**Background**

Glass processors need a line that takes flat glass from storage racks, scores it to a programmed cutting plan and lets a worker break it out. We want a CNC cutting line for flat glass. The buyer is an integrator who installs each line on one customer's site, beside that customer's racks and guarding.

**Goals**

- Handle sheets up to 4100 x 2800 mm, 3 to 19 mm thick. The heaviest weighs 545 kg.
- Load, score and break out different sheets at the same time.
- Take sheets from racks on both sides of the line, leaning up to 8 degrees from upright, with at least 4 m of travel along the racks.
- Move the scoring tool at 180 m/min or more in both directions, with score lines within 0.3 mm of the plan.
- Let one worker shift and break the heaviest sheet by hand, at a working height of 850 to 950 mm.

**Constraints**

- Volume: 60 lines a year.
- Works cost: EUR 60,000 or less per line.
- Floor length: 20 m at most, with the loader at the far end of its travel. Total mass: 6.5 t at most.
- Site supply: 380 V three-phase, 12.6 kW installed; compressed air at 0.6 to 0.7 MPa.
- Floors may be 20 mm out of level.
- Whatever grips a sheet must hold at least twice the load acting on it, at every angle and at the lowest permitted working condition, as EN 13155 asks of lifting attachments.
- A raised sheet must stay held for 5 minutes after power and air fail.
- The stop circuit must accept the integrator's guard contacts on two channels.
- The line works indoors, among glass splinters and cutting oil.

---

**Three sheets in work at once**

The heaviest sheet sets most sizes: 4.1 x 2.8 x 0.019 m x 2500 kg/m³ = 545 kg, or 5.35 kN. The thinnest sets the support, because its corners hang.

One table with loading arms and breaking bars built in would be shorter, but scoring would stop whenever someone breaks glass. I use three stations: a loader on floor rails, a cutting table and a breakout table. For racks on both sides, one bank of arms on a turntable would need a slewing bearing under the deck and a turn at every change of side. Two equal banks repeat parts I already make.

At 60 lines a year, the frames are sawn S355 box tube, welded, with laser-cut plates. This needs jigs but no tooling, and it keeps mass and cost down.

**Fast axes on a welded frame**

The bridge spans the table on a size 30 rail each side. One motor with a cross shaft is the cheaper drive, but the trucks stand 3.05 m apart and the pinions turn at 1000 rpm. A solid 50 mm shaft of that length whirls at about 650 rpm. So each side gets its own 1 kW servo, 3:1 gearbox and pinion of 63.66 mm pitch diameter. That pinion rolls 200 mm a turn: 3000 / 3 x 0.2 = 200 m/min. Force is 2 x 3.2 x 3 / 0.0318 = 603 N, about 570 N after losses. The 1700 N peak moves an estimated 200 kg at 8.5 m/s². The rack teeth face down, so splinters don't settle in them.

The carriage has a 750 W servo, a 2:1 gearbox and a 44 mm pinion. It is rated at 200 m/min and 205 N.

Rails 4.6 m long need straight seats. Milling them after welding would send every frame out to a long-bed machine. Instead I cast 3 mm of steel-filled epoxy against a straight edge, true to 0.05 mm. The cost limit decides this.

The scoring wheel needs steady force on a top that is never quite flat, so a low-friction air cylinder of 25 mm bore presses it. At 5 bar it gives 491 mm² x 0.5 MPa = 245 N. Its 30 mm stroke ends with the wheel 0.5 mm above the felt, so a missed edge cannot cut the table. Raised, the wheel clears 19 mm glass on the felt by 11.5 mm. A small servo steers the wheel along curves.

Four toothed belts lie in slots, 2 mm below the top of the felt. Air cylinders raise tubes under them until the belts stand at 905 mm, level with the loader's wheels. Sliding friction of 0.2 under the heaviest sheet asks 0.2 x 5350 x 0.051 = 55 N m, and the drive gives 62. Plastic ramps at the loader's end lift the hanging corners of thin glass.

**Half a tonne past upright**

Each bank tilts from 0 to 100 degrees, which covers the racks' lean. At 100 degrees the sheet's weight acts along the cups and also pulls it off them. With dry friction of 0.5, the cups must press 5.35 x (cos 10° / 0.5 + sin 10°) = 11.5 kN; on wet glass, at half the friction, 22.0. Starting the tilt adds about 0.4 kN. A cup that seals on 206 mm gives 2.67 kN at 0.8 bar, and larger ones would strike the conveyor's wheels. Nine such cups hold 24.0 kN: twice the dry load, but barely more than the wet one. Twice the wet load is 45 kN, so each of a bank's three cup bars carries seven cups, and together they hold 56.

With the bank flat, the sheet's centre can lie 1.32 m from the hinge: 7.1 kN m. The arms, an estimated 218 kg with their cups, centred about 0.49 m out, add 1.0. An air cylinder on the 0.2 m lever would need about 290 mm bore, and the load would bounce on it. A gearmotor directly on the hinge would need 8 kN m. A crank and rod multiply torque by 3.4 when flat, where the load is greatest, and by 1.2 at the least, when the bank is well up. With a 13:26 chain, a 2700 N m gearmotor is then rated for 8.9 kN m over the whole stroke. The rod carries 8.1 / 0.199 = 41 kN, or 65 MPa on its 25 x 25 mm bushes, which bear 100. Three spherical bearings per bank let the hinges find a common line, and each has a grease nipple.

The cup bars ride on parallel links. Drawn in, the cups lie 28 mm below the wheel tops; extended, 72 mm above. A sheet is therefore laid down and then lowered onto the wheels. Two cylinders of 100 mm bore give 1270 N m at the links, against 5.35 kN x 0.185 m = 990 for the sheet and about 110 for the bars. A shaft, with torque tubes round it, carries the motion to the middle arm.

If power fails, the brakes close, the vacuum valves keep their position and check valves lock the cylinders. The two carrier tubes under the deck hold 20 litres each. They open into the deck's two spines, of 5 litres each, and these into its three plain cross tubes, of 11. All are welded airtight and serve as vacuum tanks, of 83 litres together.

The deck slides 700 mm to either side on rollers to reach a rack. The whole loader travels 4.7 m, driven with 125 N m / 0.09 m = 1390 N.

The deck's ten shafts carry 60 wheels, or 3600 a year. This is the one family that earns a mould: a die-cast aluminium hub with a TPU tyre moulded over it. The hub's walls taper by 1.5 to 3 degrees, and its bore is cast small and drilled to 20 mm.

**Breaking by hand**

Two blowers feed air through the hollow frame to holes in the breakout top. The heaviest sheet needs 0.019 x 2500 x 9.81 = 466 Pa beneath it, and the blowers reach 2.6 kPa. Five beech-topped bars rise 25 mm under the score lines, worked by three pedals. The long bar has four cylinders, 7.5 kN against 5.35. Each cross bar has two, and a pair rises together. A torsion shaft under each bar keeps its cylinders level wherever the glass lies.

**Cables, assembly and service**

Moving leads need a bend radius of 7.5 diameters. The bridge chain has R75 for a 9 mm lead; the loader's two have R125 and R110 for 14 mm.

The table frames are welded and painted before guides, motors and cylinders go on. Then the tables are levelled, the seats cast and the rails fitted. Shims between trucks and beam take up the measured gap, so the beam doesn't strain the guides. The belts close with a pin joint and can be changed with their shaft in place. A jack screw tightens each tilt chain.

**Check against the brief**

- Sheet size: met. The tool passes each end of a 4100 mm sheet by 60 mm. The breakout top's beech edging is 30 mm thick, which makes that top 4110 x 2810 mm; with 15 mm the largest sheet would overhang by 10 mm a side. The cutting table's edging stays at 15, since the bridge's trucks pass it by 8 mm.
- Three sheets at once: met.
- Racks: met, with 10 degrees past upright and 4.7 m of travel.
- Tool speed: met, 200 m/min on both axes.
- Score accuracy: to be tested. At peak acceleration the beam with its rail, rack, tray and carriage, taken as simply supported, bows about 0.4 mm, so the controller must be set to half that acceleration while the wheel is down, which leaves about 0.2 mm. The racks' backlash and the seats add up to 0.05 mm each, which uses up the 0.3 before any pitch error of the racks. That error must be added to the sum, and the acceleration cut further or the beam stiffened.
- Working height: met, 890 to 905 mm.
- Shifting and breaking the heaviest sheet by hand: to be tested. The bars can lift it and the air pressure suffices, but the flow through 72 holes of 4 mm is unproven, and air also escapes through the bars' slots. The air film must be worked out before release, and the holes enlarged if it is too thin.
- Grip: to be tested on wet glass. A bank's 21 cups together hold 56.0 / 11.9 = 4.7 times the load on dry glass and, at half the friction, 56.0 / 22.4 = 2.5 times on wet. The sheet's centre can lie 0.4 m above theirs, which loads the top row most: it bears a seventh of the 5.27 kN along the cups and a third of the 1.33 kN that pulls the sheet off. Wet, that asks 5.27 / 7 / 0.25 + 1.33 / 3 = 3.5 kN of the row's 8.0, so it holds 2.3 times its share; with six cups a bar it would have just under 2.0. The friction on wet glass must still be measured before release: the top row needs at least 0.22.
- Five minutes' hold: to be tested with one raised sheet, missed with two. With an assumed leak of 0.22 litres a minute for each cup, a bank loses 4.6. Wet, the top row slips first, at (5.27 / 7 / 0.25 + 0.93 / 3) / 10.0 = 0.33 bar, so the vacuum can fall by 0.47 bar from the lowest at which a bank may work. With 83 litres that takes 0.47 x 83 / 4.6 = 8.5 minutes; the two carriers alone, with 40 litres, would last only about 4. With a sheet on each bank the shared tanks last only 4.2 minutes, a miss: either the loader's controller must bar a second raised sheet, which isn't in the model yet, or the tanks must grow to 100 litres. The hold must be tested on wet glass before release.
- Length: met, about 18 m with a sheet on the loader at the far end.
- Mass: about 5.5 t estimated, and up to 0.2 t more in packs under the loader rails; to be weighed.
- Power: met. Motors total 12.1 kW and the two 24 V supplies 0.5.
- Air: met; the cylinders are sized at 0.6 MPa.
- Uneven floor: met at the tables, whose feet raise them 30 mm, but still open at the loader. Its rails have no such feet, so the line must come with steel packs of up to 20 mm for the rails' sole plates and for the feet of the loader's cable trough, which carries the home switch's flag, and with anchors longer by as much. The model below stands on a level floor and lists neither packs nor anchors, so both must still be added to the parts list before release.
- Guard contacts: met; they open both safety relays on two channels.
- Volume: not shown. The processes suit 60 lines a year, with tooling only for the wheels, but the hours of welding and assembly per line must still be worked out.
- Works cost: not costed. Tube frames, cast seats, the repeated arm bank and moulded wheels serve it, but parts and labour must be priced against the EUR 60,000 before release.
- Splinters and oil: the guide blocks have wipers and the bridge racks face down, but the carriage rack's teeth face up and need regular cleaning; their life is to be tested.

design.py (build123d, millimetres) builds the pieces and their assembly, and ends with product, the parts list, where each made piece names the folder of its shop programs. Its other words: bodies: what moves as one, the first standing still; joins: how the copies of a body hold; joints: a tree, each at 0 in the pose drawn; stops: copies that meet at the end of a range; loops: pins that close a linkage; couples: gears, screws, belts and cables; cables: drawn only; order: each copy with the way it comes from, and how far; show: about six seconds of the product at work; stands: false if it is held, hung or bolted down; mounted: what a wall, door or bench holds; slings: cloth or cord fast to two bodies; bends: pressed aside as the other moves; yearly: how many are made in a year; spec: the ratings, loads, sizes and flows of such a product; drives: what moves each axis; tools: tool points with their payload. Part 1 of 7:

FILE: design.py
"""Three-station CNC cutting line for flat glass: breakout table, cutting table with bridge, double-sided loader, console.

x runs along the line toward the loader, from the loader end of the cutting top; y = 0 is the line's middle.
"""

import math
from collections import defaultdict
from contextlib import contextmanager
from functools import cache
from itertools import accumulate, combinations

from build123d import *


# ---------------------------------------------------------------- Main sizes
WORK_Z = 900  # top of the cutting felt
CUT_X, CUT_LENGTH, CUT_WIDTH = -2310, 4620, 3000  # middle and size of the cutting top
BREAK_X, BREAK_LENGTH, BREAK_WIDTH, BREAK_Z = -6780, 4050, 2750, 890
BEAM_X, CARRIAGE_Y = -3990, -1570  # the bridge beam's guide face, and the carriage's middle
RAIL_Y, RAIL_START, RAIL_LENGTH = 1285, -435, 4345
CHASSIS_X, DECK_X, DECK_Y = 2060, 2140, -437
TILT = 56  # both banks of arms, up from flat
CONSOLE_X, CONSOLE_Y = -1340, -3590

X, Y, Z = Vector(1, 0, 0), Vector(0, 1, 0), Vector(0, 0, 1)
BOTH = (-1, 1)
HALF_TURNS = (Rot(0, 0, 0), Rot(0, 0, 180))  # the near side, and the far side
ACROSS, UPRIGHT = Rot(0, 0, 90), Rot(0, -90, 0)  # turn a length of stock from x to y, or to z
ON_END, ON_SIDE = Plane.YZ.location, Plane.XZ.location  # stand a plate up, facing +x or -y
LOW = (Align.CENTER, Align.CENTER, Align.MIN)
HIGH = (Align.CENTER, Align.CENTER, Align.MAX)
CLEAR = {3: 3.4, 4: 4.5, 5: 5.5, 6: 6.6, 8: 9, 10: 11, 12: 13.5, 16: 17.5, 20: 22}  # clearance holes
PITCH = {3: 0.5, 4: 0.7, 5: 0.8, 6: 1, 8: 1.25, 10: 1.5, 12: 1.75, 16: 2, 20: 2.5, 24: 3}

STEEL, SHEET, SHAFT, TOUGH, ALU = "structural steel S355", "steel DC01", "steel C45", "alloy steel 42CrMo4", "aluminium 6061-T6"
WHITE, GREY, DARK, TEAL = "#f2f2f2 paint", "#b4b4b4 paint", "#55575a paint", "#35b5a0 paint"
ZINC, BRIGHT, ANODISED, BLACK = "zinc steel", "bright steel", "anodised aluminium", "black plastic"

# ---------------------------------------------------------------- Parts list and order of assembly
PIECES, SHAPES, PLACES, BODIES = {}, {}, defaultdict(list), defaultdict(list, ground=[])
JOINS, JOINTS, LOOPS, COUPLES, DRIVES, CABLES, SLINGS, BENDS, STOPS, MOUNTED, TOOLS = ([] for _ in range(11))
STEPS = [[]]


def listed(name, build, entry):
    """Enters a piece in the parts list; its solid is built once."""
    PIECES[name], SHAPES[name] = entry, cache(build)
    SHAPES[name].title = name
    return SHAPES[name]


def title(build):
    return build.__name__.removeprefix("make_").replace("_", " ").capitalize()


def made(material, finish, **more):
    return lambda build: listed(title(build), build, dict(folder=build.__name__.removeprefix("make_"), material=material, finish=finish, **more))


def bought(sold_as, material, finish, grams, **more):
    return lambda build: listed(title(build), build, dict(bought=sold_as, material=material, finish=finish, grams=grams, **more))


def at(point, z=Z, x=None):
    """The place at a point whose z axis looks along z."""
    return Plane(origin=point, x_dir=x or (Y if abs(Vector(z).X) > 0.9 else X), z_dir=z).location


def spot(frame, x=0, y=0, z=0):
    return (frame * Pos(x, y, z)).position


def toward(frame, way):
    return spot(frame, *way) - frame.position


def plain(vector):
    return [round(v, 6) + 0.0 for v in vector]


def put(piece, place, body="ground", way=None, travel=400, path=None, **joins):
    """Adds a copy as the next step of assembly. It comes from `way` (its own +z if left out); weld=..., glue=... name what it is joined to."""
    PLACES[piece.title].append(place)
    copy = f"{piece.title}-{len(PLACES[piece.title])}"
    BODIES[body].append(copy)
    for how, others in joins.items():
        JOINS.extend([copy, other, how] for other in ([others] if isinstance(others, str) else others))
    move = {"path": [plain(leg) for leg in path]} if path else {"from": plain(way or toward(place, Z)), "travel": travel}
    last = STEPS[-1][-1] if STEPS[-1] else {}
    if last.get("put", [""])[0].startswith(piece.title + "-") and all(last.get(k) == v for k, v in move.items()) and not set(last["put"]) & {j[1] for j in JOINS if j[0] == copy}:
        last["put"].append(copy)
    else:
        STEPS[-1].append({"put": [copy], **move})
    return copy


def put_unit(parts, place, way=None, travel=400, path=None, **joins):
    """Adds the parts of one unit, each (piece, body) or (piece, body, offset), in one step; the joins are the first part's."""
    STEPS.append([])
    copies = [put(piece, place * offset[0] if offset else place, body, way, travel, path, **(joins if k == 0 else {})) for k, (piece, body, *offset) in enumerate(parts)]
    step = STEPS.pop()[0]
    STEPS[-1].append({**step, "put": copies[::-1]})
    return copies


def wind(piece, place, body="ground", how="threaded", **joins):
    """Adds a belt or chain, which is led round its wheels and closed in place, or resin, which is poured there."""
    copy = put(piece, place, body, **joins)
    if len(STEPS[-1][-1]["put"]) > 1:
        STEPS[-1][-1]["put"].pop()
    else:
        STEPS[-1].pop()
    STEPS[-1].append({"put": [copy], "in_place": how})
    return copy


@contextmanager
def aside(name, way=Z, travel=1500, path=None):
    """What is put inside this block is built on the bench, and then goes in as one."""
    STEPS.append([])
    yield
    steps = STEPS.pop()
    move = {"path": [plain(leg) for leg in path]} if path else {"from": plain(way), "travel": travel}
    STEPS[-1] += [{"group": name, "steps": steps}, {"put": ["@" + name], **move}]


def joint(name, kind, on, point, axis, span=None, **more):
    """A joint, and the body of the same name that it moves."""
    JOINTS.append(dict(name=name, type=kind, on=on, moves=name, at=plain(point), axis=plain(axis), **({"range": list(span)} if span else {}), **more))
    return name


def drive(name, by, rated, peak, speed, brake=False):
    DRIVES.append(dict(joint=name, by=list(by), rated=rated, peak=peak, speed=speed, brake=brake))


# ---------------------------------------------------------------- Features
def grid(xs, ys, zs=(0,)):
    return [(x, y, z) for x in xs for y in ys for z in zs]


def pair(half):
    return (-half, half)


def row(count, pitch):
    return [(k - (count - 1) / 2) * pitch for k in range(count)]


def polar(radius, degrees):
    return Vector(radius * math.cos(math.radians(degrees)), radius * math.sin(math.radians(degrees)))


def lean(degrees, depth):
    return depth * math.tan(math.radians(degrees))


def drill(d, points, way, depth):
    """Holes in the part that is being built: each starts at its point and runs along way."""
    with Locations(*[at(p, way) for p in points]):
        Cylinder(d / 2, depth, align=LOW, mode=Mode.SUBTRACT)


def boss(d, point, way, length):
    with Locations(at(point, way)):
        Cylinder(d / 2, length, align=LOW)


def block(xs, ys, zs, mode=Mode.ADD):
    """A box between the given limits, added to or cut from the part that is being built."""
    with Locations((min(xs), min(ys), min(zs))):
        Box(abs(xs[1] - xs[0]), abs(ys[1] - ys[0]), abs(zs[1] - zs[0]), align=Align.MIN, mode=mode)


def threads(d, points, way, depth, pitch=None, male=False):
    return [{"male": male, "d": d, "pitch": pitch or PITCH[d], "from": plain(Vector(p)), "to": plain(Vector(p) + way * depth)} for p in points]


def outline(*corners):
    """A face through corners (x, y) or (x, y, radius)."""
    with BuildSketch() as face:
        Polygon(*[c[:2] for c in corners], align=None)
        for x, y, radius in (c for c in corners if len(c) > 2 and c[2]):
            fillet(face.vertices().sort_by_distance((x, y, 0))[0], radius)
    return face.sketch


def round_ended(*circles):
    """The outline stretched round circles (x, y, radius), given counter-clockwise."""
    ends = []
    for a, b in zip(circles, circles[1:] + circles[:1]):
        run = Vector(b[0] - a[0], b[1] - a[1])
        out = run.normalized().rotate(Axis.Z, -math.degrees(math.acos((a[2] - b[2]) / run.length)))
        ends.append((Vector(a[:2]) + out * a[2], Vector(b[:2]) + out * b[2]))
    with BuildSketch() as face:
        with BuildLine():
            for (a, b), (c, _) in zip(ends, ends[1:] + ends[:1]):
                Line(a, b)
                TangentArc(b, c, tangent=b - a)
        make_face()
    return face.sketch


def bent(points, t, radius=None):
    """The section of a sheet t thick that lies to the left of the points, bent at each of them (inside radius t if left out)."""
    points, radius = [Vector(p) for p in points], radius or t
    left = [(b - a).normalized().rotate(Axis.Z, 90) for a, b in zip(points, points[1:])]
    near, far = [], []
    for p, a, b in zip(points, left[:1] + left, left + left[-1:]):
        turn, q = a.cross(b).Z, p + (a + b) * (t / (1 + a.dot(b)))
        near.append((p.X, p.Y, (radius + t * (turn > 0)) * (abs(turn) > 1e-6)))
        far.append((q.X, q.Y, (radius + t * (turn < 0)) * (abs(turn) > 1e-6)))
    return outline(*near, *far[::-1])


def folded(*panels, t=2):
    """Adds a sheet that lies behind flat panels, each a list of corners; two panels that share an edge are joined by a bend of inside radius t."""
    panels = [[Vector(corner) for corner in panel] for panel in panels]
    faces = [Face(Wire.make_polygon(panel)) for panel in panels]
    edges = [list(zip(panel, panel[1:] + panel[:1])) for panel in panels]
    for (i, first), (j, second) in combinations(enumerate(edges), 2):
        for a, b in (edge for edge in first if edge[::-1] in second):
            along, normals = (b - a).normalized(), (faces[i].normal_at(), faces[j].normal_at())
            angle, outside = normals[0].get_angle(normals[1]), normals[0].cross(normals[1]).dot(along) > 0
            radius, spans = 2 * t if outside else t, []
            inward = (normals[0].cross(along), along.cross(normals[1]))
            for k, way in zip((i, j), inward):
                start = a + way * lean(angle / 2, radius)
                faces[k] = faces[k].split(Plane(start, z_dir=way))
                spans.append([(Vector(v) - start).dot(along) for v in faces[k].vertices() if abs((Vector(v) - start).dot(way)) < 1e-6])
            start = a + inward[0] * lean(angle / 2, radius)
            ends = [start + along * max(map(min, spans)), start + along * min(map(max, spans))]
            section = Face(Wire.make_polygon([*ends, *[p - normals[0] * t for p in ends[::-1]]]))
            add(Solid.revolve(section, angle, Axis(start - normals[0] * (radius if outside else -radius), normals[0].cross(normals[1]))))
    for face in faces:
        extrude(face, -t)


def sweep_across(face, plane, start, end, mode=Mode.ADD):
    """Extrudes a face, drawn on a plane, from start to end along that plane's normal."""
    extrude(plane.offset(start) * face, amount=end - start, dir=plane.z_dir, mode=mode)


def spun(*profile, mode=Mode.ADD):
    """Revolves a profile of (radius, z) about z."""
    revolve(Plane.XZ * outline(*profile), Axis.Z, mode=mode)


def tube(size, length, start=0, end=0):
    """Box tube (width, height, wall) along x about the origin; its ends lean by start and end degrees, top toward +x."""
    width, height, wall = size
    with BuildPart() as part:
        with BuildSketch(Plane.YZ):
            RectangleRounded(width, height, 1.5 * wall)
            RectangleRounded(width - 2 * wall, height - 2 * wall, 0.5 * wall, mode=Mode.SUBTRACT)
        extrude(amount=length / 2 + height * bool(start or end), both=True)
        if start or end:
            split(bisect_by=Plane(Pos(-length / 2) * Rot(0, 90 + start, 0)), keep=Keep.TOP)
            split(bisect_by=Plane(Pos(length / 2) * Rot(0, 90 + end, 0)), keep=Keep.BOTTOM)
    return part.part


def plate(length, width, t, holes=(), d=0):
    """A rectangle on z = 0, with through holes."""
    with BuildPart() as part:
        Box(length, width, t, align=LOW)
        if holes:
            drill(d, holes, Z, t)
    return part.part


def ring(outside, inside, z0, z1):
    with BuildPart() as part:
        spun((inside / 2, z0), (outside / 2, z0), (outside / 2, z1), (inside / 2, z1))
    return part.part


# ---------------------------------------------------------------- Screws, nuts, pins, keys
# Screws and set screws go in with medium thread-locking compound.
SCREW_NAMES = {"ISO4762": "Cap screw", "ISO4017": "Bolt", "ISO7380": "Button screw", "ISO10642": "Countersunk screw", "ISO4026": "Set screw"}
HEXAGON = {4: (7, 2.8, 3.2), 6: (10, 4, 5.2), 8: (13, 5.3, 6.8), 10: (16, 6.4, 8.4), 12: (18, 7.5, 10.8), 16: (24, 10, 14.8), 20: (30, 12.5, 18)}  # across flats, bolt head, nut
CAP_HEAD = {3: 5.5, 4: 7, 5: 8.5, 6: 10, 8: 13, 10: 16, 12: 18}
SUNK_HEAD = 2.24  # a countersunk head, in thread diameters


def hexagon(flats, z0, z1, mode=Mode.ADD, plane=Plane.XY):
    with BuildSketch() as face:
        RegularPolygon(flats / 2, 6, major_radius=False)
    sweep_across(face.sketch, plane, z0, z1, mode)


def make_screw(standard, d, length):
    top = {"ISO4762": d, "ISO7380": 0.55 * d}.get(standard, 0)
    with BuildPart() as part:
        Cylinder(d / 2, length, align=HIGH)
        if standard == "ISO4017":
            hexagon(HEXAGON[d][0], 0, HEXAGON[d][1])
        else:
            if standard == "ISO4762":
                Cylinder(CAP_HEAD[d] / 2, top, align=LOW)
            elif standard == "ISO7380":
                spun((0, 0), (0.9 * d, 0), (0.9 * d, 0.15 * d), (0.45 * d, top), (0, top))
            elif standard == "ISO10642":
                Cone(d / 2, SUNK_HEAD * d / 2, (SUNK_HEAD - 1) * d / 2, align=HIGH)
            key = {"ISO4762": 0.8, "ISO4026": 0.5}.get(standard, 0.62) * d
            hexagon(round(key * 2) / 2, top - 0.45 * d, top, Mode.SUBTRACT)
    return part.part


def screws(standard, d, length, frame, points, out=Z, body="ground", travel=None, path=None):
    """Puts a screw at each point of a frame, its head toward `out`."""
    name = f"{SCREW_NAMES[standard]} M{d}x{length}"
    piece = SHAPES.get(name) or listed(name, lambda: make_screw(standard, d, length), {"bought": f"{standard} M{d}x{length}"})
    return [put(piece, frame * at(p, out), body, travel=travel or length + 5, path=path) for p in points]


def make_nut(d):
    with BuildPart() as part:
        hexagon(HEXAGON[d][0], 0, HEXAGON[d][2])
        Hole(d / 2)
    return part.part


NUTS = {d: listed(f"Nut M{d}", lambda d=d: make_nut(d), {"bought": f"ISO4032 M{d}"}) for d in (4, 6, 8, 16, 20)}


def countersink(d, points, depth):
    with Locations(*points):
        CounterSinkHole(CLEAR[d] / 2, SUNK_HEAD * d / 2, depth, 90)


def spring_pin(d, length):
    return listed(f"Spring pin {d}x{length}", lambda: ring(d, 0.6 * d, -length / 2, length / 2), dict(bought=f"spring pin ISO 8752 {d} x {length}", material="spring steel", finish="blackened steel", grams=round(0.0039 * d * d * length)))


AXLE_PIN, LINK_PIN, HUB_PIN = spring_pin(10, 60), spring_pin(6, 50), spring_pin(6, 40)
KEYS = {19: (6, 6, 3.5), 22: (6, 6, 3.5), 25: (8, 7, 4), 60: (18, 11, 7)}  # DIN 6885, by shaft: width, height, depth in the shaft


def parallel_key(d, place, length, mode=Mode.ADD):
    """A round-ended key on the +y side of a shaft that lies along the place's z."""
    wide, high, deep = KEYS[d]
    with BuildSketch() as face:
        SlotOverall(length, wide, rotation=90)
    sweep_across(face.sketch, Plane(place * at((0, 0, 0), Y)), d / 2 - deep, d / 2 - deep + high, mode)


def keyway(d, zs, side=1):
    """Cuts the hub's groove for that key."""
    wide, high, deep = KEYS[d]
    block(pair(wide / 2 + 0.015), (0, side * (d / 2 - deep + high + 0.4)), zs, Mode.SUBTRACT)


def weld_stud(d, length):
    def stud():
        with BuildPart() as part:
            spun((0, 0), (d / 2 + 0.75, 0), (d / 2 + 0.75, 1), (d / 2, 1), (d / 2, length), (0, length))
        return part.part
    return listed(f"Weld stud M{d}x{length}", stud, dict(bought=f"weld stud M{d} x {length}, ISO 13918 PT", material="steel", finish="copper", grams=round(0.0062 * d * d * length, 1), threads=threads(d, [(0, 0, 1)], Z, length - 1, male=True)))


EARTH_STUD, LOCK_STUD, EARTHS, LUG_END = weld_stud(6, 12), weld_stud(4, 8), {}, (22, 0, 4)


@bought("crimp ring terminal M6, 4 to 6 mm2", "copper", "#d8c030 plastic", 2)
def make_earth_lug():
    with BuildPart() as part:
        extrude(round_ended((0, 0, 6), (12, 0, 2.5)), 1)
        boss(6, (LUG_END[0], 0, LUG_END[2] - 1), -X, 12)
        Hole(3.2)
    return part.part


def earth_point(name, place, body, on):
    """A stud that holds nothing but the earth lead, whose lug points along +x."""
    put(EARTH_STUD, place, body, travel=30, weld=on)
    EARTHS[name] = body, place


def fit_earth_lug(name):
    """Goes on once the weldment is painted."""
    body, place = EARTHS[name]
    put(make_earth_lug, place * Pos(0, 0, 1), body, travel=30)
    put(NUTS[6], place * Pos(0, 0, 2), body, travel=30)


STOP_BOX, STOP_BOX_SEAT, STOP_BOX_SCREWS = (68, 68, 55), (110, 60, 6), grid(pair(43), [0])
STOP_BOX_SET = "latching mushroom stop button, head 40, 2 NC, in a yellow box 68 x 68"


@bought(STOP_BOX_SET, "PC-ABS", "#e8c020 plastic", 110)
def make_stop_box():
    """Its cable enters from -y"""
    with BuildPart() as part:
        Box(*STOP_BOX, align=LOW)
        fillet(part.edges().filter_by(Axis.Z), 5)
        block(pair(52), pair(10), (0, 3))
        drill(CLEAR[4], STOP_BOX_SCREWS, Z, 3)
    return part.part


@bought(STOP_BOX_SET, "PA6", "#d02018 plastic", 55)
def make_stop_box_button():
    with BuildPart() as part:
        spun((0, 0), (15, 0), (15, 11), (9, 11), (9, 20), (20, 20, 1.5), (20, 38, 9), (0, 38))
    return part.part


@made(STEEL, WHITE)
def make_stop_box_seat():
    return plate(*STOP_BOX_SEAT, STOP_BOX_SCREWS, 4)


def fit_stop_box(seat, body):
    place = seat * Pos(0, 0, STOP_BOX_SEAT[2])
    put_unit([(make_stop_box, body), (make_stop_box_button, body, Pos(0, 0, STOP_BOX[2]))], place, travel=150)
    screws("ISO7380", 4, 8, place * Pos(0, 0, 3), STOP_BOX_SCREWS, Z, body)


CABLE_HOLE = 50


@bought("push-in cable bush, hole 50, bore 44", "rubber EPDM", "black rubber", 7)
def make_cable_bush():
    half = CABLE_HOLE / 2
    with BuildPart() as part:
        spun((half - 3, -8), (half + 0.2, -8), (half + 0.2, 0), (half + 3, 0), (half + 3, 2), (half - 3, 2))
    return part.part


# ---------------------------------------------------------------- Bought units that several stations share
LINE_SHAFT, HEAVY_SHAFT, RING_GRUB_Z = 20, 25, 14
# Pillow blocks: shaft, height of its axis, the foot's thickness and length, the bolts, housing and ring across
KP004 = dict(size="KP004", shaft=LINE_SHAFT, high=28, foot=9, long=100, bolts=grid(pair(40), [0]), housing=50, ring=28)
KP005 = dict(size="KP005", shaft=HEAVY_SHAFT, high=32, foot=10, long=112, bolts=grid(pair(45), [0]), housing=60, ring=35)


def pillow_housing(kp):
    """The shaft lies along z, the foot toward -y."""
    with BuildPart() as part:
        Cylinder(kp["housing"] / 2, 18)
        block(pair(kp["housing"] / 2 - 3), (-kp["high"], 0), pair(9))
        block(pair(kp["long"] / 2), (-kp["high"], kp["foot"] - kp["high"]), pair(10))
        Hole(kp["ring"] / 2 + 0.05)
        drill(10, [(x, -kp["high"], 0) for x, _, _ in kp["bolts"]], Y, kp["foot"])
    return part.part


def ring_grub(kp):
    """The length of the ring's grub screw, and its place."""
    return (kp["ring"] - kp["shaft"]) // 2, [(0, kp["ring"] / 2, RING_GRUB_Z)]


def pillow_ring(kp):
    wall, points = ring_grub(kp)
    with BuildPart() as part:
        add(ring(kp["ring"], kp["shaft"], -9, 18))
        drill(4, points, -Y, wall + 2)
    return part.part


def pillow_pieces(name, kp, grams):
    sold_as = f"self-aligning pillow block {kp['size']}, shaft {kp['shaft']}, {kp['high']} high, bolts {2 * kp['bolts'][1][0]} apart, with grub screws"
    wall, points = ring_grub(kp)
    housing = listed(name, lambda: pillow_housing(kp), dict(bought=sold_as, material="zinc", finish="#d8dade paint", grams=grams[0]))
    return listed(f"{name} ring", lambda: pillow_ring(kp), dict(bought=sold_as, material="bearing steel 100Cr6", finish=BRIGHT, grams=grams[1], threads=threads(4, points, -Y, wall))), housing


KP004["pieces"], KP005["pieces"] = pillow_pieces("Pillow block", KP004, (130, 60)), pillow_pieces("Large pillow block", KP005, (170, 85))


def fit_pillow_block(kp, place, turning, fixed, **move):
    put_unit(zip(kp["pieces"], (turning, fixed)), place, **move)
    wall, points = ring_grub(kp)
    screws("ISO4026", 4, wall, place, points, Y, turning)


SEAT, LARGE_SEAT = (110, 50, 10), (120, 50, 10)


@made(STEEL, WHITE)
def make_bearing_seat():
    return plate(*SEAT, KP004["bolts"], 8)


@made(STEEL, GREY)
def make_large_bearing_seat():
    return plate(*LARGE_SEAT, KP005["bolts"], 8)


def bolt_down(kp, frame, places, body):
    """Bolts the pillow blocks at these places along a shaft."""
    screws("ISO4762", 8, 18, frame, [(x, kp["foot"] - kp["high"], z) for z in places for x, _, _ in kp["bolts"]], Y, body)


LIFTER_FEET, LIFTER_TOP = [(-45, -28, 0), (45, 28, 0)], grid(pair(35), [0])
BAR_STROKE, BELT_STROKE = 25, 10


def lifter_height(stroke):
    return 77 + stroke


def lifter_body(stroke):
    """Guided compact air cylinder of bore 63, standing on z = 0"""
    with BuildPart() as part:
        Box(162, 78, 49 + stroke, align=LOW)
        fillet(part.edges().filter_by(Axis.Z), 4)
        drill(20.1, grid((-62, 0, 62), [0], [4]), Z, 45 + stroke)
        drill(10, LIFTER_FEET, Z, 22)
    return part.part


def lifter_plate(stroke):
    top = lifter_height(stroke)
    with BuildPart() as part:
        block(pair(79), pair(35), (top - 16, top))
        for x in (-62, 0, 62):
            boss(20, (x, 0, 4), Z, top - 20)
        drill(8, [(x, y, top) for x, y, _ in LIFTER_TOP], -Z, 16)
    return part.part


def lifter(name, stroke):
    sold_as = f"guided compact air cylinder 63 x {stroke}, double acting, 1870 N at 6 bar"
    top = [(x, y, lifter_height(stroke)) for x, y, _ in LIFTER_TOP]
    return (listed(f"{name} cylinder", lambda: lifter_body(stroke), dict(bought=sold_as, material="aluminium", finish=ANODISED, grams=2700, threads=threads(10, LIFTER_FEET, Z, 22))),
            listed(f"{name} cylinder plate", lambda: lifter_plate(stroke), dict(bought=sold_as, material="steel", finish=BRIGHT, grams=1600, threads=threads(8, top, -Z, 16))))


BAR_LIFTER, BELT_LIFTER = lifter("Bar", BAR_STROKE), lifter("Belt", BELT_STROKE)

WORM_BASE, WORM_HALF, WORM_FEET, WORM_SHAFT = 60, 46, grid(pair(40), pair(32)), 25  # worm gearmotor of size 50
WORM_TAPS = threads(8, [(x, y, -WORM_BASE) for x, y, _ in WORM_FEET], Z, 16)


def finned_motor(start, d, length, brake=0):
    """Adds a three-phase motor along +x from a point: flange, ribbed frame, fan cowl over the brake."""
    start = Vector(start)
    boss(1.12 * d, start, X, 14)
    with BuildSketch() as ribs:
        Circle(0.45 * d)
        with PolarLocations(0.45 * d, 20):
            Rectangle(0.1 * d, 0.035 * d)
    extrude(Plane(at(start + X * 14, X)) * ribs.sketch, amount=0.68 * length - 14)
    with Locations(at(start + X * 0.68 * length, X)):
        Cylinder(0.51 * d, 0.24 * length + brake, align=LOW)
    with Locations(at(start + X * (0.92 * length + brake), X)):
        Cone(0.51 * d, 0.42 * d, 0.08 * length, align=LOW)


def worm_gearmotor(scale=1.0, bore=WORM_SHAFT, brake=0, box=Z):
    """The output lies along y through the origin; the worm runs above it to the motor, which points along +x."""
    base, half, worm = WORM_BASE * scale, WORM_HALF * scale, 50 * scale
    with BuildPart() as part:
        sweep_across(outline((-base, -base), (base, -base), (base, 1.4 * base, 6), (-base, 1.4 * base, 6)), Plane.XZ, 4 - half, half - 4)
        boss(1.45 * base, (0, -half, 0), Y, 2 * half)
        for x in BOTH:
            block((0.3 * base * x, 0.85 * base * x), pair(half - 14), (1.4 * base - 5, 1.4 * base), Mode.SUBTRACT)  # cooling pockets
        block((-base, 6 - base), pair(half - 14), (14 - base, 0.3 * base), Mode.SUBTRACT)
        boss(0.85 * base, (-base - 4, 0, worm), X, 2 * base + 30)
        finned_motor((base + 22, 0, worm), 140, 215, brake)
        with Locations(at(Vector(base + 95, 0, worm) + box * 55, box)):
            Box(80, 76, 50, align=LOW)  # terminal box
        drill(bore + 10.1, [(0, -half, 0)], Y, 2 * half)
        drill(8, [(x * scale, y * scale, -base) for x, y, _ in WORM_FEET], Z, 16)
    return part.part


def worm_output(end):
    """The shaft, as it comes with its key on the +x side."""
    with BuildPart() as part:
        boss(WORM_SHAFT + 10, (0, -WORM_HALF, 0), Y, 2 * WORM_HALF + 2)
        boss(WORM_SHAFT, (0, 0, 0), Y, end)
        parallel_key(WORM_SHAFT, at((0, end - 23, 0), Y, Z), 40)
    return part.part


DRIVE_OFFSET, DRIVE_HUB_LENGTH, DRIVE_PIN_Z, SHIM_T = 68, 28, 21, 2  # the first: from a feed gearmotor's middle to its chain
FEED_MOTOR = "worm gear motor size 50, 10:1, 380 V 1.1 kW, 140 rpm, 64 N m, shaft 25 with key, with encoder"


@bought(FEED_MOTOR, "aluminium", "#dcdcdc paint", 14000, threads=WORM_TAPS)
def make_feed_gearmotor():
    return worm_gearmotor()


@bought(FEED_MOTOR, "steel", BRIGHT, 890)
def make_feed_gearmotor_shaft():
    return worm_output(DRIVE_OFFSET + DRIVE_HUB_LENGTH)


@made(SHEET, ZINC)
def make_motor_shim():
    """Slips round the bolts of a feed gearmotor; one more or less sets the chain's slack"""
    with BuildPart() as part:
        Box(2 * WORM_BASE, 2 * WORM_HALF + 4, SHIM_T, align=LOW)
        with BuildSketch():
            with Locations(*[(x + WORM_BASE, y) for x, y, _ in WORM_FEET if x < 0]):
                SlotCenterToCenter(2 * WORM_BASE, CLEAR[8])
        extrude(amount=SHIM_T, mode=Mode.SUBTRACT)
    return part.part


def fit_shims(motor, count, body, way):
    """Between a feed gearmotor's feet and its seat."""
    for k in range(count, 0, -1):
        put(make_motor_shim, motor * Pos(0, 0, -WORM_BASE - k * SHIM_T), body, way, 400 - k * SHIM_T)


# Roller chains: pitch, roller, tooth width, plate height, inner and outer plate together, the strands' places, grams a mm
# The gearmotors' 06B-3 breaks at 24.9 kN, ten times their pull of 2.4 kN, and bears 29 MPa in its joints.
CHAINS = {"06B-1": (9.525, 6.35, 5.3, 8.2, 2.5, [0], 0.39), "06B-3": (9.525, 6.35, 5.2, 8.2, 2.5, row(3, 10.24), 1.1), "20B-2": (31.75, 19.05, 18.2, 26, 8, pair(18.2), 7.2)}


def pitch_radius(size, teeth):
    return CHAINS[size][0] / 2 / math.sin(math.pi / teeth)


def sprocket(size, teeth, bore, hub, length):
    """The teeth lie about z = 0, the hub toward +z."""
    _, roller, width, high, thick, strands, _ = CHAINS[size]
    radius = pitch_radius(size, teeth)
    with BuildPart() as part:
        with BuildSketch(*[Plane.XY.offset(z) for z in strands]):
            Circle(radius + 0.3 * roller)
            with PolarLocations(radius, teeth):
                Circle(0.52 * roller, mode=Mode.SUBTRACT)
        extrude(amount=width / 2, both=True)
        Cylinder(radius - high / 2, 2 * strands[-1] + width + 2 * thick + 1)  # shoulders, on which the chain's plates lie
        Cylinder(hub / 2, length, align=LOW)
        Hole(bore / 2)
    return part.part


def chain(size, teeth_1, teeth_2, centres):
    """A closed roller chain round a sprocket at the origin and one at x = centres."""
    pitch, roller, width, high, thick, strands, _ = CHAINS[size]
    r1, r2 = pitch_radius(size, teeth_1), pitch_radius(size, teeth_2)
    lean = math.degrees(math.asin((r2 - r1) / centres))
    run = centres * math.cos(math.radians(lean))
    with BuildPart() as part:
        plates = round_ended((0, 0, r1 + high / 2), (centres, 0, r2 + high / 2)) - round_ended((0, 0, r1 - high / 2), (centres, 0, r2 - high / 2))
        for z in strands:
            for side in BOTH:
                sweep_across(plates, Plane.XY, z + side * (width / 2 + 0.3), z + side * (width / 2 + 0.3 + thick))
        step = pitch * (1 if pitch > 20 else 4)  # one roller in four of the fine chains
        count = int((run - 1.7 * max(r1, r2)) / step)
        with Locations(*[polar(r1, s * (90 + lean)) + polar(run / 2 + d, s * lean) for s in BOTH for d in row(count, step)]):
            Cylinder(roller / 2, 2 * strands[-1] + width + 0.6)
    return part.part


def chain_piece(name, size, teeth_1, teeth_2, centres):
    pitch = CHAINS[size][0]
    links = math.ceil(2 * centres / pitch + (teeth_1 + teeth_2) / 2 + ((teeth_2 - teeth_1) / 2 / math.pi) ** 2 * pitch / centres)
    sold_as = f"roller chain {size}, {links} pitches" + ", with an offset link" * (links % 2)
    return listed(name, lambda: chain(size, teeth_1, teeth_2, centres), dict(bought=sold_as, material="steel", finish="grey steel", grams=round(links * pitch * CHAINS[size][-1])))


FEED_TEETH, FEED_HUB, FEED_HUB_LENGTH, FEED_PIN_Z = 17, 40, 22, 14
FEED_GRUB = (WORM_SHAFT / 2 + 8, 0, DRIVE_PIN_Z)


def pinned_sprocket(size, bore, length, pin_z):
    with BuildPart() as part:
        add(sprocket(size, FEED_TEETH, bore, FEED_HUB, length))
        drill(6, [(-FEED_HUB, 0, pin_z)], X, 2 * FEED_HUB)
    return part.part


@bought("sprocket 06B-1, 17 teeth, bore 20, cross drilled 6", "steel C45", "grey steel", 210)
def make_feed_sprocket():
    return pinned_sprocket("06B-1", LINE_SHAFT, FEED_HUB_LENGTH, FEED_PIN_Z)


@bought("sprocket 06B-3, 17 teeth, bore 20, cross drilled 6", "steel C45", "grey steel", 380)
def make_conveyor_drive_sprocket():
    return pinned_sprocket("06B-3", LINE_SHAFT, DRIVE_HUB_LENGTH, DRIVE_PIN_Z)


@bought("sprocket 06B-3, 17 teeth, bore 25, cross drilled 6", "steel C45", "grey steel", 320)
def make_belt_drive_sprocket():
    return pinned_sprocket("06B-3", HEAVY_SHAFT, DRIVE_HUB_LENGTH, DRIVE_PIN_Z)


@bought("sprocket 06B-3, 17 teeth, bore 25, with keyway and set screw hole", "steel C45", "grey steel", 315, threads=threads(6, [FEED_GRUB], -X, 8))
def make_motor_sprocket():
    with BuildPart() as part:
        add(sprocket("06B-3", FEED_TEETH, WORM_SHAFT, FEED_HUB, DRIVE_HUB_LENGTH))
        keyway(WORM_SHAFT, pair(DRIVE_HUB_LENGTH))
        drill(6, [FEED_GRUB], -X, 12)
    return part.part


def pinned(piece, place, z, shaft, body, pin=HUB_PIN, **move):
    """Slides a hub onto its shaft and drives a pin through both."""
    hub = put(piece, place, body, **move)
    put(pin, place * at((0, 0, z), X), body, travel=70, press=[hub, shaft])
    return hub


def motor_sprocket(place, body):
    copy = put(make_motor_sprocket, place, body, travel=60)
    screws("ISO4026", 6, 8, place, [FEED_GRUB], X, body)
    return copy


def chain_between(piece, a, b, axis, body):
    return wind(piece, at(a, axis, (b - a).normalized()), body)


def device_body(wide, high, deep):
    """A control device on z = 0: a foot with a hole above and below, a case with vents, and a ledge for its terminals"""
    with BuildPart() as part:
        block(pair(wide / 2), pair(high / 2 + 14), (0, 3))
        block(pair(wide / 2), pair(high / 2), (3, deep))
        block(pair(wide / 2 - 3), (-high / 2, -0.3 * high), (0.85 * deep, deep), Mode.SUBTRACT)
        for z in row(3, 0.15 * deep):
            block(pair(wide / 2 - 4), (high / 2 - 3, high / 2), (z + 0.47 * deep, z + 0.53 * deep), Mode.SUBTRACT)
        drill(CLEAR[4], device_screws(high), Z, 3)
    return part.part


def device_screws(high):
    return grid([0], pair(high / 2 + 7))


def device(name, sold_as, finish, grams, *size):
    piece = listed(name, lambda: device_body(*size), dict(bought=sold_as, material="PC-ABS, aluminium and copper", finish=finish, grams=grams))
    piece.size, piece.screws = size, device_screws(size[1])
    return piece


def fit_device(piece, place, body, travel=400):
    put(piece, place, body, travel=travel)
    screws("ISO7380", 4, 8, place * Pos(0, 0, 3), piece.screws, Z, body, piece.size[2] + 10)


VALVE_ISLAND = device("Valve island", "valve island, 6 places for 5/2 valves with one coil and spring return, G1/4, 24 V, with exhaust throttles, 5 micron filter, regulator and pressure switch", ANODISED, 1900, 66, 200, 80)
LOADER_ISLAND = device("Loader valve island", "valve island, G1/4, 24 V, for each of two banks: 5/2 air valve with detent, 3/2 vacuum valve with detent, check valve and vacuum switch (closes at -0.9 bar, opens at -0.8), 2/2 release valve", ANODISED, 2100, *VALVE_ISLAND.size)
RESISTOR = device("Braking resistor", "aluminium-clad braking resistor, 150 ohm, 300 W, 3 kW for 7 s, with thermal switch, IP54", ANODISED, 620, 60, 215, 30)
PCB, PCB_HOLES, PCB_LIFT = (100, 70, 1.6), grid(pair(45), pair(30)), 10
PCB_CHANNELS, PCB_EDGE, PCB_SUPPLY, PCB_PITCH = row(6, 12), 29, (-44, -17.75), 3.5  # its terminals: contacts along -y, coils along +y


@made("FR4", "green plastic")
def make_valve_board():
    """Feeds six 24 V coils, each with its lamp and flyback diode"""
    return plate(*PCB, PCB_HOLES, 3.2)


@bought("brass spacer M3 x 10, male and female", "brass", "brass", 1.7, threads=threads(3, [(0, 0, 0)], -Z, 5, male=True) + threads(3, [(0, 0, PCB_LIFT)], -Z, 6))
def make_board_spacer():
    with BuildPart() as part:
        hexagon(5.5, 0, PCB_LIFT)
        boss(3, (0, 0, 0), -Z, 5)
        drill(3, [(0, 0, PCB_LIFT)], -Z, 6)
    return part.part


def fit_board(place, body):
    for point in PCB_HOLES:
        put(make_board_spacer, place * Pos(point), body, travel=20)
    put(make_valve_board, place * Pos(0, 0, PCB_LIFT), body, travel=100)
    screws("ISO4762", 3, 6, place * Pos(0, 0, PCB_LIFT + PCB[2]), PCB_HOLES, Z, body)


def layout_holes(layout):
    """Taps the part that is being built for the devices and boards, each (piece, x, y), on its face z = 0."""
    for piece, x, y in layout:
        d, points = (3, PCB_HOLES) if piece is make_valve_board else (4, piece.screws)
        drill(d, [(x + u, y + v, 0) for u, v, _ in points], -Z, 10)


def fit_layout(layout, frame, body):
    for piece, x, y in layout:
        if piece is make_valve_board:
            fit_board(frame * Pos(x, y), body)
        else:
            fit_device(piece, frame * Pos(x, y), body)

# ================================================================ Stands of both tables
STAND_Y, BASE_Z, LEAN = 1030, 200, 28  # the side frames' middle, the base beams' middle, the legs' lean
BASE_TUBE, LEG_TUBE, MAIN_TUBE, TIE_TUBE = (100, 160, 6), (100, 160, 5), (100, 100, 6), (80, 120, 5)
BASE_TOP, BASE_UNDER = BASE_Z + BASE_TUBE[1] / 2, BASE_Z - BASE_TUBE[1] / 2
SLOPE, SLANT = math.tan(math.radians(LEAN)), 1 / math.cos(math.radians(LEAN))
INNER_LEG = 570  # its middle, on the base beam
CAP_T, PAD_T, PANEL_T, PANEL_Y = 4, 20, 2, 36
STRIP_T, PANEL_INSET, PANEL_SCREWS = 5, 20, pair(420)  # the strips behind a panel, and its screws
BREAK_STAND = dict(name="breakout table", x=-6890, base=3440, leg=1490, top=689, feet=pair(1620))
CUT_STAND = dict(name="cutting table", x=-2380, base=3760, leg=1655, top=599, feet=(-1750, 0, 1750))


def base_beam(stand):
    with BuildPart() as part:
        add(tube(BASE_TUBE, stand["base"], LEAN, -LEAN))
        drill(CLEAR[20], grid(stand["feet"], [0], [-BASE_TUBE[1] / 2]), Z, BASE_TUBE[2])
    return part.part


def leg(stand):
    return tube(LEG_TUBE, (stand["top"] - BASE_TOP) * SLANT, -LEAN, -LEAN)


def panel_corners(stand, inset):
    """Lower and upper corner of the opening between the inner legs, drawn in by inset; y is the height over the base beam."""
    half, high = INNER_LEG - (LEG_TUBE[1] / 2 + inset) * SLANT, stand["top"] - BASE_TOP
    return [(half + z * SLOPE, z) for z in (inset, high - inset)]


def panel_screws(stand):
    return grid(PANEL_SCREWS, (PANEL_INSET, stand["top"] - BASE_TOP - PANEL_INSET))


def side_panel(stand, vents):
    (a, low), (b, high) = panel_corners(stand, 2)
    with BuildPart() as part:
        extrude(outline((-a, low), (a, low), (b, high), (-b, high)), PANEL_T)
        drill(CLEAR[5], panel_screws(stand), Z, PANEL_T)
        if vents:
            with BuildSketch():
                with Locations(*[(s * 340 + x, 150) for s in BOTH for x in row(7, 30)]):
                    SlotOverall(90, 6, rotation=90)
            extrude(amount=PANEL_T, mode=Mode.SUBTRACT)
    return part.part


@made(STEEL, GREY)
def make_breakout_base_beam():
    return base_beam(BREAK_STAND)


@made(STEEL, GREY)
def make_cutter_base_beam():
    return base_beam(CUT_STAND)


@made(STEEL, GREY)
def make_breakout_leg():
    return leg(BREAK_STAND)


@made(STEEL, GREY)
def make_cutter_leg():
    return leg(CUT_STAND)


@made(SHEET, "#a0a0a0 paint")
def make_breakout_panel():
    return side_panel(BREAK_STAND, vents=True)


@made(SHEET, "#a0a0a0 paint")
def make_cutter_panel():
    return side_panel(CUT_STAND, vents=False)


@made(STEEL, GREY)
def make_base_cap():
    return plate(round(BASE_TUBE[1] * SLANT) - 4, BASE_TUBE[0] - 4, CAP_T)


@made(STEEL, GREY)
def make_main_cap():
    return plate(MAIN_TUBE[0] - 4, MAIN_TUBE[1] - 4, CAP_T)


@made(STEEL, GREY)
def make_base_tie():
    return tube(TIE_TUBE, 2 * STAND_Y - BASE_TUBE[0])


@made(STEEL, GREY)
def make_valve_tie():
    with BuildPart() as part:
        add(tube(TIE_TUBE, 2 * STAND_Y - BASE_TUBE[0]))
        drill(4, [(y, 0, TIE_TUBE[1] / 2) for _, y, _ in VALVE_ISLAND.screws], -Z, TIE_TUBE[2])
    return part.part


@made(STEEL, GREY, threads=threads(20, [(0, 0, 0)], Z, PAD_T))
def make_foot_pad():
    return plate(70, 70, PAD_T, [(0, 0, 0)], 20)


@made(STEEL, GREY)
def make_panel_strip():
    """Its edge is welded to a beam"""
    return plate(2 * (PANEL_SCREWS[1] + PANEL_INSET), 2 * PANEL_INSET, STRIP_T, grid(PANEL_SCREWS, [0]), 5)


FOOT, FOOT_SOLE, FOOT_ANCHORS = "anchored levelling foot M20 x 130, base 100, with damping sole, 2000 kg", 8, grid(pair(38), [0])


@bought(FOOT, "steel", ZINC, 680, threads=threads(20, [(0, 0, 150)], -Z, 110, male=True))
def make_levelling_foot():
    with BuildPart() as part:
        spun((0, FOOT_SOLE), (48, FOOT_SOLE), (48, 16), (20, 26), (10, 26), (10, 150), (0, 150))
        hexagon(24, 26, 40)
        drill(CLEAR[8], FOOT_ANCHORS, Z, 26)  # for floor anchors
    return part.part


@bought(FOOT, "PA6", "#d9a21b plastic", 70)
def make_foot_sole():
    with BuildPart() as part:
        Cylinder(50, FOOT_SOLE, align=LOW)
        drill(CLEAR[8], FOOT_ANCHORS, Z, FOOT_SOLE)
    return part.part


def build_stand(stand, base_piece, leg_piece, main_piece, main_x, main_length):
    """Two side frames of base beam, four legs and main beam, tied together, with pads for their feet. Gives the base beams and main beams."""
    sides = [Pos(stand["x"]) * turn * Pos(0, -STAND_Y) for turn in HALF_TURNS]
    high = stand["top"] - BASE_TOP
    bases = [put(base_piece, side * Pos(0, 0, BASE_Z)) for side in sides]
    for x in (-stand["leg"] - 60, 0, stand["leg"] + 60):
        tie = put(make_base_tie if x else make_valve_tie, Pos(stand["x"] + x, 0, BASE_Z) * ACROSS, weld=bases)
        if not x:
            earth_point(stand["name"], Pos(stand["x"], -300, BASE_Z + TIE_TUBE[1] / 2), "ground", tie)
    mains = []
    for side, base, turn in zip(sides, bases, HALF_TURNS):
        for end in HALF_TURNS:
            put(make_base_cap, side * end * Pos(stand["base"] / 2, 0, BASE_Z) * Rot(0, 90 - LEAN, 0), weld=base)
        legs = [put(leg_piece, side * end * Pos(x + high / 2 * SLOPE, 0, BASE_TOP + high / 2) * Rot(0, LEAN - 90, 0), way=Z, weld=base) for x in (INNER_LEG, stand["leg"]) for end in HALF_TURNS]
        top = Pos(main_x, 0, stand["top"] + MAIN_TUBE[1] / 2) * turn * Pos(0, -STAND_Y)
        mains.append(put(main_piece, top, weld=legs))
        for end in HALF_TURNS:
            put(make_main_cap, top * end * Pos(main_length / 2) * ON_END, travel=30, weld=mains[-1])
        for z, beam in ((PANEL_INSET, base), (high - PANEL_INSET, mains[-1])):
            put(make_panel_strip, side * Pos(0, STRIP_T - PANEL_Y, BASE_TOP + z) * ON_SIDE, weld=beam)
        for x in stand["feet"]:
            put(make_foot_pad, side * Pos(x, 0, BASE_UNDER - PAD_T), way=-Z, travel=50, weld=base)
    return bases, mains


def finish_stand(stand, panel_piece):
    fit_earth_lug(stand["name"])
    fit_device(VALVE_ISLAND, Pos(stand["x"], 0, BASE_Z + TIE_TUBE[1] / 2), "ground", 150)
    for turn in HALF_TURNS:
        side = Pos(stand["x"]) * turn * Pos(0, -STAND_Y)
        for x in stand["feet"]:
            with aside(f"foot {len(PLACES['Levelling foot']) + 1}", -Z, 160):
                MOUNTED.append(put_unit([(make_levelling_foot, "ground"), (make_foot_sole, "ground")], side * Pos(x))[1])
                put(NUTS[20], side * Pos(x, 0, BASE_UNDER - PAD_T - HEXAGON[20][2]), travel=80)
        face = side * Pos(0, -PANEL_Y, BASE_TOP) * ON_SIDE
        put(panel_piece, face)
        screws("ISO7380", 5, 10, face * Pos(0, 0, PANEL_T), panel_screws(stand))


BOARD_T, FELT_T, EDGING_T, BOARD_SCREW = 18, 3, 15, 4

# ================================================================ Breakout table
# The blowers fill the main beams; the air passes into the joists and up through boards and felt
FIELD, BAR_SLOT = 1360, 30
BREAK_EDGING_T = 30  # makes the top 4110 x 2810, so that the largest sheet lies on it
JOIST_TUBE = (40, 80, 4)
BREAK_BOARD = (FIELD - BAR_SLOT, (BREAK_WIDTH - BAR_SLOT) / 4)
BREAK_BOARD_Z = BREAK_Z - FELT_T - BOARD_T
BREAK_JOIST_Z = BREAK_BOARD_Z - JOIST_TUBE[1] / 2
SPINE_Y, RIM_Y = 70, (BREAK_WIDTH - JOIST_TUBE[0]) / 2
JOIST_Y, JOIST_LENGTH = (SPINE_Y + RIM_Y) / 2, RIM_Y - SPINE_Y - JOIST_TUBE[0]
FIELDS, FIELD_JOISTS = row(3, FIELD), row(3, FIELD / 2 - SPINE_Y)
BOARD_YS = [BAR_SLOT / 2 + BREAK_BOARD[1] * k for k in (0.5, 1.5)]

BOARD_SCREWS, AIR_HOLES, AIR_HOLE = grid(FIELD_JOISTS[::2], pair(230)), grid(FIELD_JOISTS, pair(150)), 4
BAR_TUBE, STRIP = (25, 50, 3), (26, 20)
CROSS_BAR_Y, CROSS_BAR_LENGTH, LONG_BAR_LENGTH = 722, 1210, 3990
CROSS_BAR_LIFTS, LONG_BAR_LIFTS = (-450, 160), row(4, 1000)  # four cylinders to a line give 7.5 kN; the heaviest sheet weighs 5.3
BAR_Z = BREAK_Z - STRIP[1] - BAR_TUBE[1]  # underside of the bars' tubes
HANGER_T, HANGER_HALF = 6, SPINE_Y + JOIST_TUBE[0] / 2
HANGER_Z = BAR_Z - lifter_height(BAR_STROKE)
BAR_SHAFT_Z = HANGER_Z - HANGER_T - LARGE_SEAT[2] - KP005["high"]
BAR_LEVER, BAR_LEVER_T, BAR_LEVER_IN, BAR_PIN, DROP_LINK_T = 35, 12, 110, (12, 24), 8  # the third: from a cylinder's middle
BAR_PIN_AT = Vector(0, math.sqrt(BAR_LEVER ** 2 - (BAR_STROKE / 2) ** 2), -BAR_STROKE / 2)  # from the shaft, with the bar down
BREAK_STOPS = [*[at((BREAK_X + x, BREAK_WIDTH / 2, BREAK_JOIST_Z), Y, -X) for x in (1300, -1300)], at((BREAK_X + FIELDS[0] + FIELD_JOISTS[0] - JOIST_TUBE[0] / 2, -1200, BREAK_JOIST_Z), -X, -Y)]
SHELF_T, BLOWER_FEET = 8, grid((-70, 200), (60, 200))
OUTLET, OUTLET_FLANGE, GASKET_T, GASKET_GAP = (pair(38), (-19, 32)), (pair(48), (-30, 41)), 6, 4


@made(STEEL, GREY)
def make_breakout_main_beam():
    half, wall = MAIN_TUBE[1] / 2, MAIN_TUBE[2]
    with BuildPart() as part:
        add(tube(MAIN_TUBE, BREAK_LENGTH))
        drill(20, grid([f + j for f in FIELDS for j in FIELD_JOISTS], [0], [half]), -Z, wall)
        drill(22, grid(row(3, 25), (-6, 19), [-half]), Z, wall)  # from the blower
    return part.part


@made(STEEL, GREY)
def make_top_tie():
    return tube(MAIN_TUBE, 2 * STAND_Y - MAIN_TUBE[0])


@made(STEEL, WHITE)
def make_breakout_rail():
    return tube(JOIST_TUBE, BREAK_LENGTH)


def breakout_joist(tapped):
    half, wall = JOIST_TUBE[1] / 2, JOIST_TUBE[2]
    along = lambda points: sorted({(b + y - JOIST_Y, 0, half) for b in BOARD_YS for _, y, _ in points})
    with BuildPart() as part:
        add(tube(JOIST_TUBE, JOIST_LENGTH))
        drill(20, [(STAND_Y - JOIST_Y, 0, -half)], Z, wall)
        drill(8, along(AIR_HOLES), -Z, wall)
        if tapped:
            drill(BOARD_SCREW, along(BOARD_SCREWS), -Z, wall)
    return part.part


@made(STEEL, WHITE)
def make_edge_joist():
    return breakout_joist(tapped=True)


@made(STEEL, WHITE)
def make_middle_joist():
    return breakout_joist(tapped=False)


@made(STEEL, WHITE)
def make_cylinder_hanger():
    """A stirrup round two joists"""
    half, high = HANGER_HALF + HANGER_T, BREAK_JOIST_Z - HANGER_Z
    with BuildPart() as part:
        sweep_across(bent([(-half, high), (-half, -HANGER_T), (half, -HANGER_T), (half, high)], HANGER_T, 10), Plane.YZ, -85, 85)
        drill(CLEAR[10], LIFTER_FEET, -Z, HANGER_T)
    return part.part


def bar_tube(length, lifts):
    half, wall = BAR_TUBE[1] / 2, BAR_TUBE[2]
    holes = [lift + x for lift in lifts for x, _, _ in LIFTER_TOP]
    with BuildPart() as part:
        add(tube(BAR_TUBE, length))
        drill(CLEAR[8], grid(holes, [0], [-half]), Z, wall)
        drill(14, grid(holes, [0], [half]), -Z, wall)  # for screw and key
    return part.part


@made(STEEL, DARK)
def make_cross_bar():
    return bar_tube(CROSS_BAR_LENGTH, CROSS_BAR_LIFTS)


@made(STEEL, DARK)
def make_long_bar():
    return bar_tube(LONG_BAR_LENGTH, LONG_BAR_LIFTS)


def lever_xs(lifts):
    return [x - math.copysign(BAR_LEVER_IN, x - (lifts[0] + lifts[-1]) / 2) for x in lifts]


def bar_shaft(lifts):
    """Runs under a bar and ties its cylinders together, so that it rises parallel wherever the glass lies"""
    with BuildPart() as part:
        boss(HEAVY_SHAFT, (0, 0, lifts[0] - 30), Z, lifts[-1] - lifts[0] + 60)
        drill(6, grid([-HEAVY_SHAFT], [0], lever_xs(lifts)), X, 2 * HEAVY_SHAFT)
    return part.part


@made(SHAFT, BRIGHT)
def make_cross_bar_shaft():
    return bar_shaft(CROSS_BAR_LIFTS)


@made(SHAFT, BRIGHT)
def make_long_bar_shaft():
    return bar_shaft(LONG_BAR_LIFTS)


@made(STEEL, ZINC)
def make_bar_lever():
    """It points along +y"""
    with BuildPart() as part:
        extrude(round_ended((0, 0, 22), (0, BAR_LEVER, 14)), BAR_LEVER_T / 2, both=True)
        drill(HEAVY_SHAFT, [(0, 0, -BAR_LEVER_T)], Z, 2 * BAR_LEVER_T)
        drill(BAR_PIN[0], [(0, BAR_LEVER, -BAR_LEVER_T)], Z, 2 * BAR_LEVER_T)
        drill(6, [(-30, 0, 0)], X, 60)
    return part.part


@bought("hardened dowel pin ISO 8734 12 m6 x 24", "bearing steel 100Cr6", "ground steel", 21)
def make_lever_pin():
    with BuildPart() as part:
        Cylinder(BAR_PIN[0] / 2 + 0.01, BAR_PIN[1], align=LOW)
        chamfer(part.edges().filter_by(GeomType.CIRCLE), 0.8)
    return part.part


@made(STEEL, DARK)
def make_drop_link():
    """Hangs from a bar; a lever's pin runs in its greased slot. The bar's shaft is the origin"""
    top, half = BAR_Z - BAR_SHAFT_Z, BAR_TUBE[0] / 2
    with BuildPart() as part:
        extrude(outline((18, -29, 6), (52, -29, 6), (52, 30), (half, top), (-half, top), (18, 30)), DROP_LINK_T / 2, both=True)
        with BuildSketch():
            with Locations(((BAR_PIN_AT.Y + BAR_LEVER) / 2, BAR_PIN_AT.Z)):
                SlotCenterToCenter(5, BAR_PIN[0] + 0.3)
        extrude(amount=DROP_LINK_T, both=True, mode=Mode.SUBTRACT)
    return part.part


def bar_strip(length, lifts):
    return plate(length, *STRIP, [(lift + x, 0, 0) for lift in lifts for x, _, _ in LIFTER_TOP], 8)  # the key reaches the bar's screws through it


@made("beech", TEAL)
def make_cross_strip():
    return bar_strip(CROSS_BAR_LENGTH, CROSS_BAR_LIFTS)


@made("beech", TEAL)
def make_long_strip():
    return bar_strip(LONG_BAR_LENGTH, LONG_BAR_LIFTS)


@made("MDF", "MDF")
def make_breakout_board():
    with BuildPart() as part:
        add(plate(*BREAK_BOARD, BOARD_T, AIR_HOLES, AIR_HOLE))
        countersink(BOARD_SCREW, [(x, y, BOARD_T) for x, y, _ in BOARD_SCREWS], BOARD_T)
    return part.part


def breakout_felt(ends):
    """The felt of one field, from the lengthwise slot outward. It reaches to the middle of the cross slot at each of the given ends, and is notched there."""
    x0, x1 = (s * (FIELD if s in ends else BREAK_BOARD[0]) / 2 for s in BOTH)
    notch = (CROSS_BAR_Y - CROSS_BAR_LENGTH / 2 - 2, CROSS_BAR_Y + CROSS_BAR_LENGTH / 2 + 2)
    with BuildPart() as part:
        block((x0, x1), (BAR_SLOT / 2, BREAK_WIDTH / 2), pair(FELT_T / 2))
        for s in ends:
            block((s * BREAK_BOARD[0] / 2, s * FIELD / 2), notch, pair(FELT_T), Mode.SUBTRACT)
        drill(AIR_HOLE, [(x, b + y, -FELT_T) for b in BOARD_YS for x, y, _ in AIR_HOLES], Z, 2 * FELT_T)
    return part.part


FELT = "#1f1e1d felt"


@made("felt", FELT)
def make_end_felt():
    return breakout_felt([1])


@made("felt", FELT)
def make_middle_felt():
    return breakout_felt(BOTH)


@made("beech", WHITE)
def make_breakout_edging():
    return plate(BREAK_LENGTH / 2, BREAK_EDGING_T, BOARD_T + FELT_T)


@made("beech", WHITE)
def make_breakout_end_edging():
    return plate(2 * BREAK_BOARD[1] + BREAK_EDGING_T, BREAK_EDGING_T, BOARD_T + FELT_T)  # it closes the corner


@made(STEEL, GREY)
def make_blower_shelf():
    with BuildPart() as part:
        block((-110, 240), (-20, 240), (0, SHELF_T))
        drill(8, BLOWER_FEET, Z, SHELF_T)
    return part.part


BLOWER_TOP = BREAK_STAND["top"] - GASKET_GAP - BASE_TOP - SHELF_T


@made("foam", "black rubber")
def make_blower_gasket():
    """Closed-cell foam, squeezed by a third between blower and main beam"""
    with BuildPart() as part:
        block(*OUTLET_FLANGE, (0, GASKET_T))
        block(*OUTLET, (0, GASKET_T), Mode.SUBTRACT)
    return part.part


@bought("centrifugal blower, 380 V 1.1 kW, 2.6 kPa, with inlet guard", "aluminium", DARK, 24000)
def make_blower():
    """The origin lies on the shelf, below the outlet"""
    top, middle = BLOWER_TOP, (130, 180)
    with BuildPart() as part:
        block((-90, 220), (40, 220), (0, 8))
        block((60, 170), (90, 170), (8, 130))
        boss(310, (-45, *middle), X, 90)
        block(pair(43), (-25, 38), (middle[1], top - 10))
        block(*OUTLET_FLANGE, (top - 10, top))
        finned_motor((45, *middle), 150, 230)
        drill(120, [(-45, *middle)], X, 60)  # inlet
        for z in row(11, 11):
            block((-45, -42), [middle[0] + y for y in pair(62)], (middle[1] + z - 1.5, middle[1] + z + 1.5))
        block(*OUTLET, (middle[1], top), Mode.SUBTRACT)
        drill(CLEAR[8], BLOWER_FEET, Z, 8)
    return part.part


def weld_hangers(place, lifts, on):
    for x in lifts:
        hanger = put(make_cylinder_hanger, place * Pos(x, 0, HANGER_Z), way=-Z, travel=200, weld=on)
        put(make_large_bearing_seat, place * Pos(x, 0, BAR_SHAFT_Z + KP005["high"]) * ACROSS, way=-Z, travel=100, weld=hanger)


def breakout_bar(name, place, bar_piece, strip_piece, shaft_piece, lifts):
    """A bar on guided cylinders, which a torsion shaft with levers keeps in step."""
    along, middle, levers = toward(place, X), (lifts[0] + lifts[-1]) / 2, lever_xs(lifts)
    hung, turned = (place * at((0, 0, BAR_SHAFT_Z), X, x) for x in (-Y, BAR_PIN_AT.normalized().cross(X)))  # on the shaft: as its bearings hang, and as its levers point
    joint(name, "slide", "ground", place.position + Z * BAR_Z, Z, (0, BAR_STROKE))
    rocker = joint(f"{name} shaft", "hinge", "ground", hung.position, along)
    LOOPS.append(dict(between=[name, rocker], type="slot", at=plain(spot(turned, 0, BAR_LEVER, levers[0] + BAR_LEVER_T)), axis=plain(along), along=plain(toward(place, Y))))
    for x in lifts:
        seat = place * Pos(x, 0, HANGER_Z)
        parts = put_unit(zip(BAR_LIFTER, ("ground", name)), seat)
        screws("ISO4762", 10, 20, seat * Pos(0, 0, -HANGER_T), LIFTER_FEET, -Z, travel=150)
    arms = {}
    with aside(rocker, -Z, 150):
        shaft = put(shaft_piece, turned, rocker)
        for x in sorted([*lifts, *levers], key=lambda x: abs(x - middle)):
            out = dict(way=along * math.copysign(1, x - middle), travel=lifts[-1] - middle + 60)
            if x in lifts:
                fit_pillow_block(KP005, hung * Pos(0, 0, x), rocker, "ground", **out)
            else:
                arms[x] = pinned(make_bar_lever, turned * Pos(0, 0, x), 0, shaft, rocker, **out)
    bolt_down(KP005, hung, lifts, "ground")
    with aside(name, path=[Z * 60, toward(place, -Y) * 20, Z * 400]):
        bar = put(bar_piece, place * Pos(0, 0, BAR_Z + BAR_TUBE[1] / 2), name)
        for x in levers:
            put(make_drop_link, place * Pos(x + (BAR_LEVER_T + DROP_LINK_T) / 2 + 1, 0, BAR_SHAFT_Z) * ON_END, name, -Z, 100, weld=bar)
    screws("ISO4762", 8, 16, place * Pos(0, 0, BAR_Z + BAR_TUBE[2]), [(lift + x, 0, 0) for lift in lifts for x, _, _ in LIFTER_TOP], Z, name, 80)
    for x in levers:
        put(make_lever_pin, turned * Pos(0, BAR_LEVER, x - BAR_LEVER_T / 2), rocker, path=[along * 30, -Z * 150], press=arms[x])
    put(strip_piece, place * Pos(0, 0, BREAK_Z - STRIP[1]), name, glue=bar)
    drive(name, parts, 1870 * len(lifts), 2180 * len(lifts), 50)
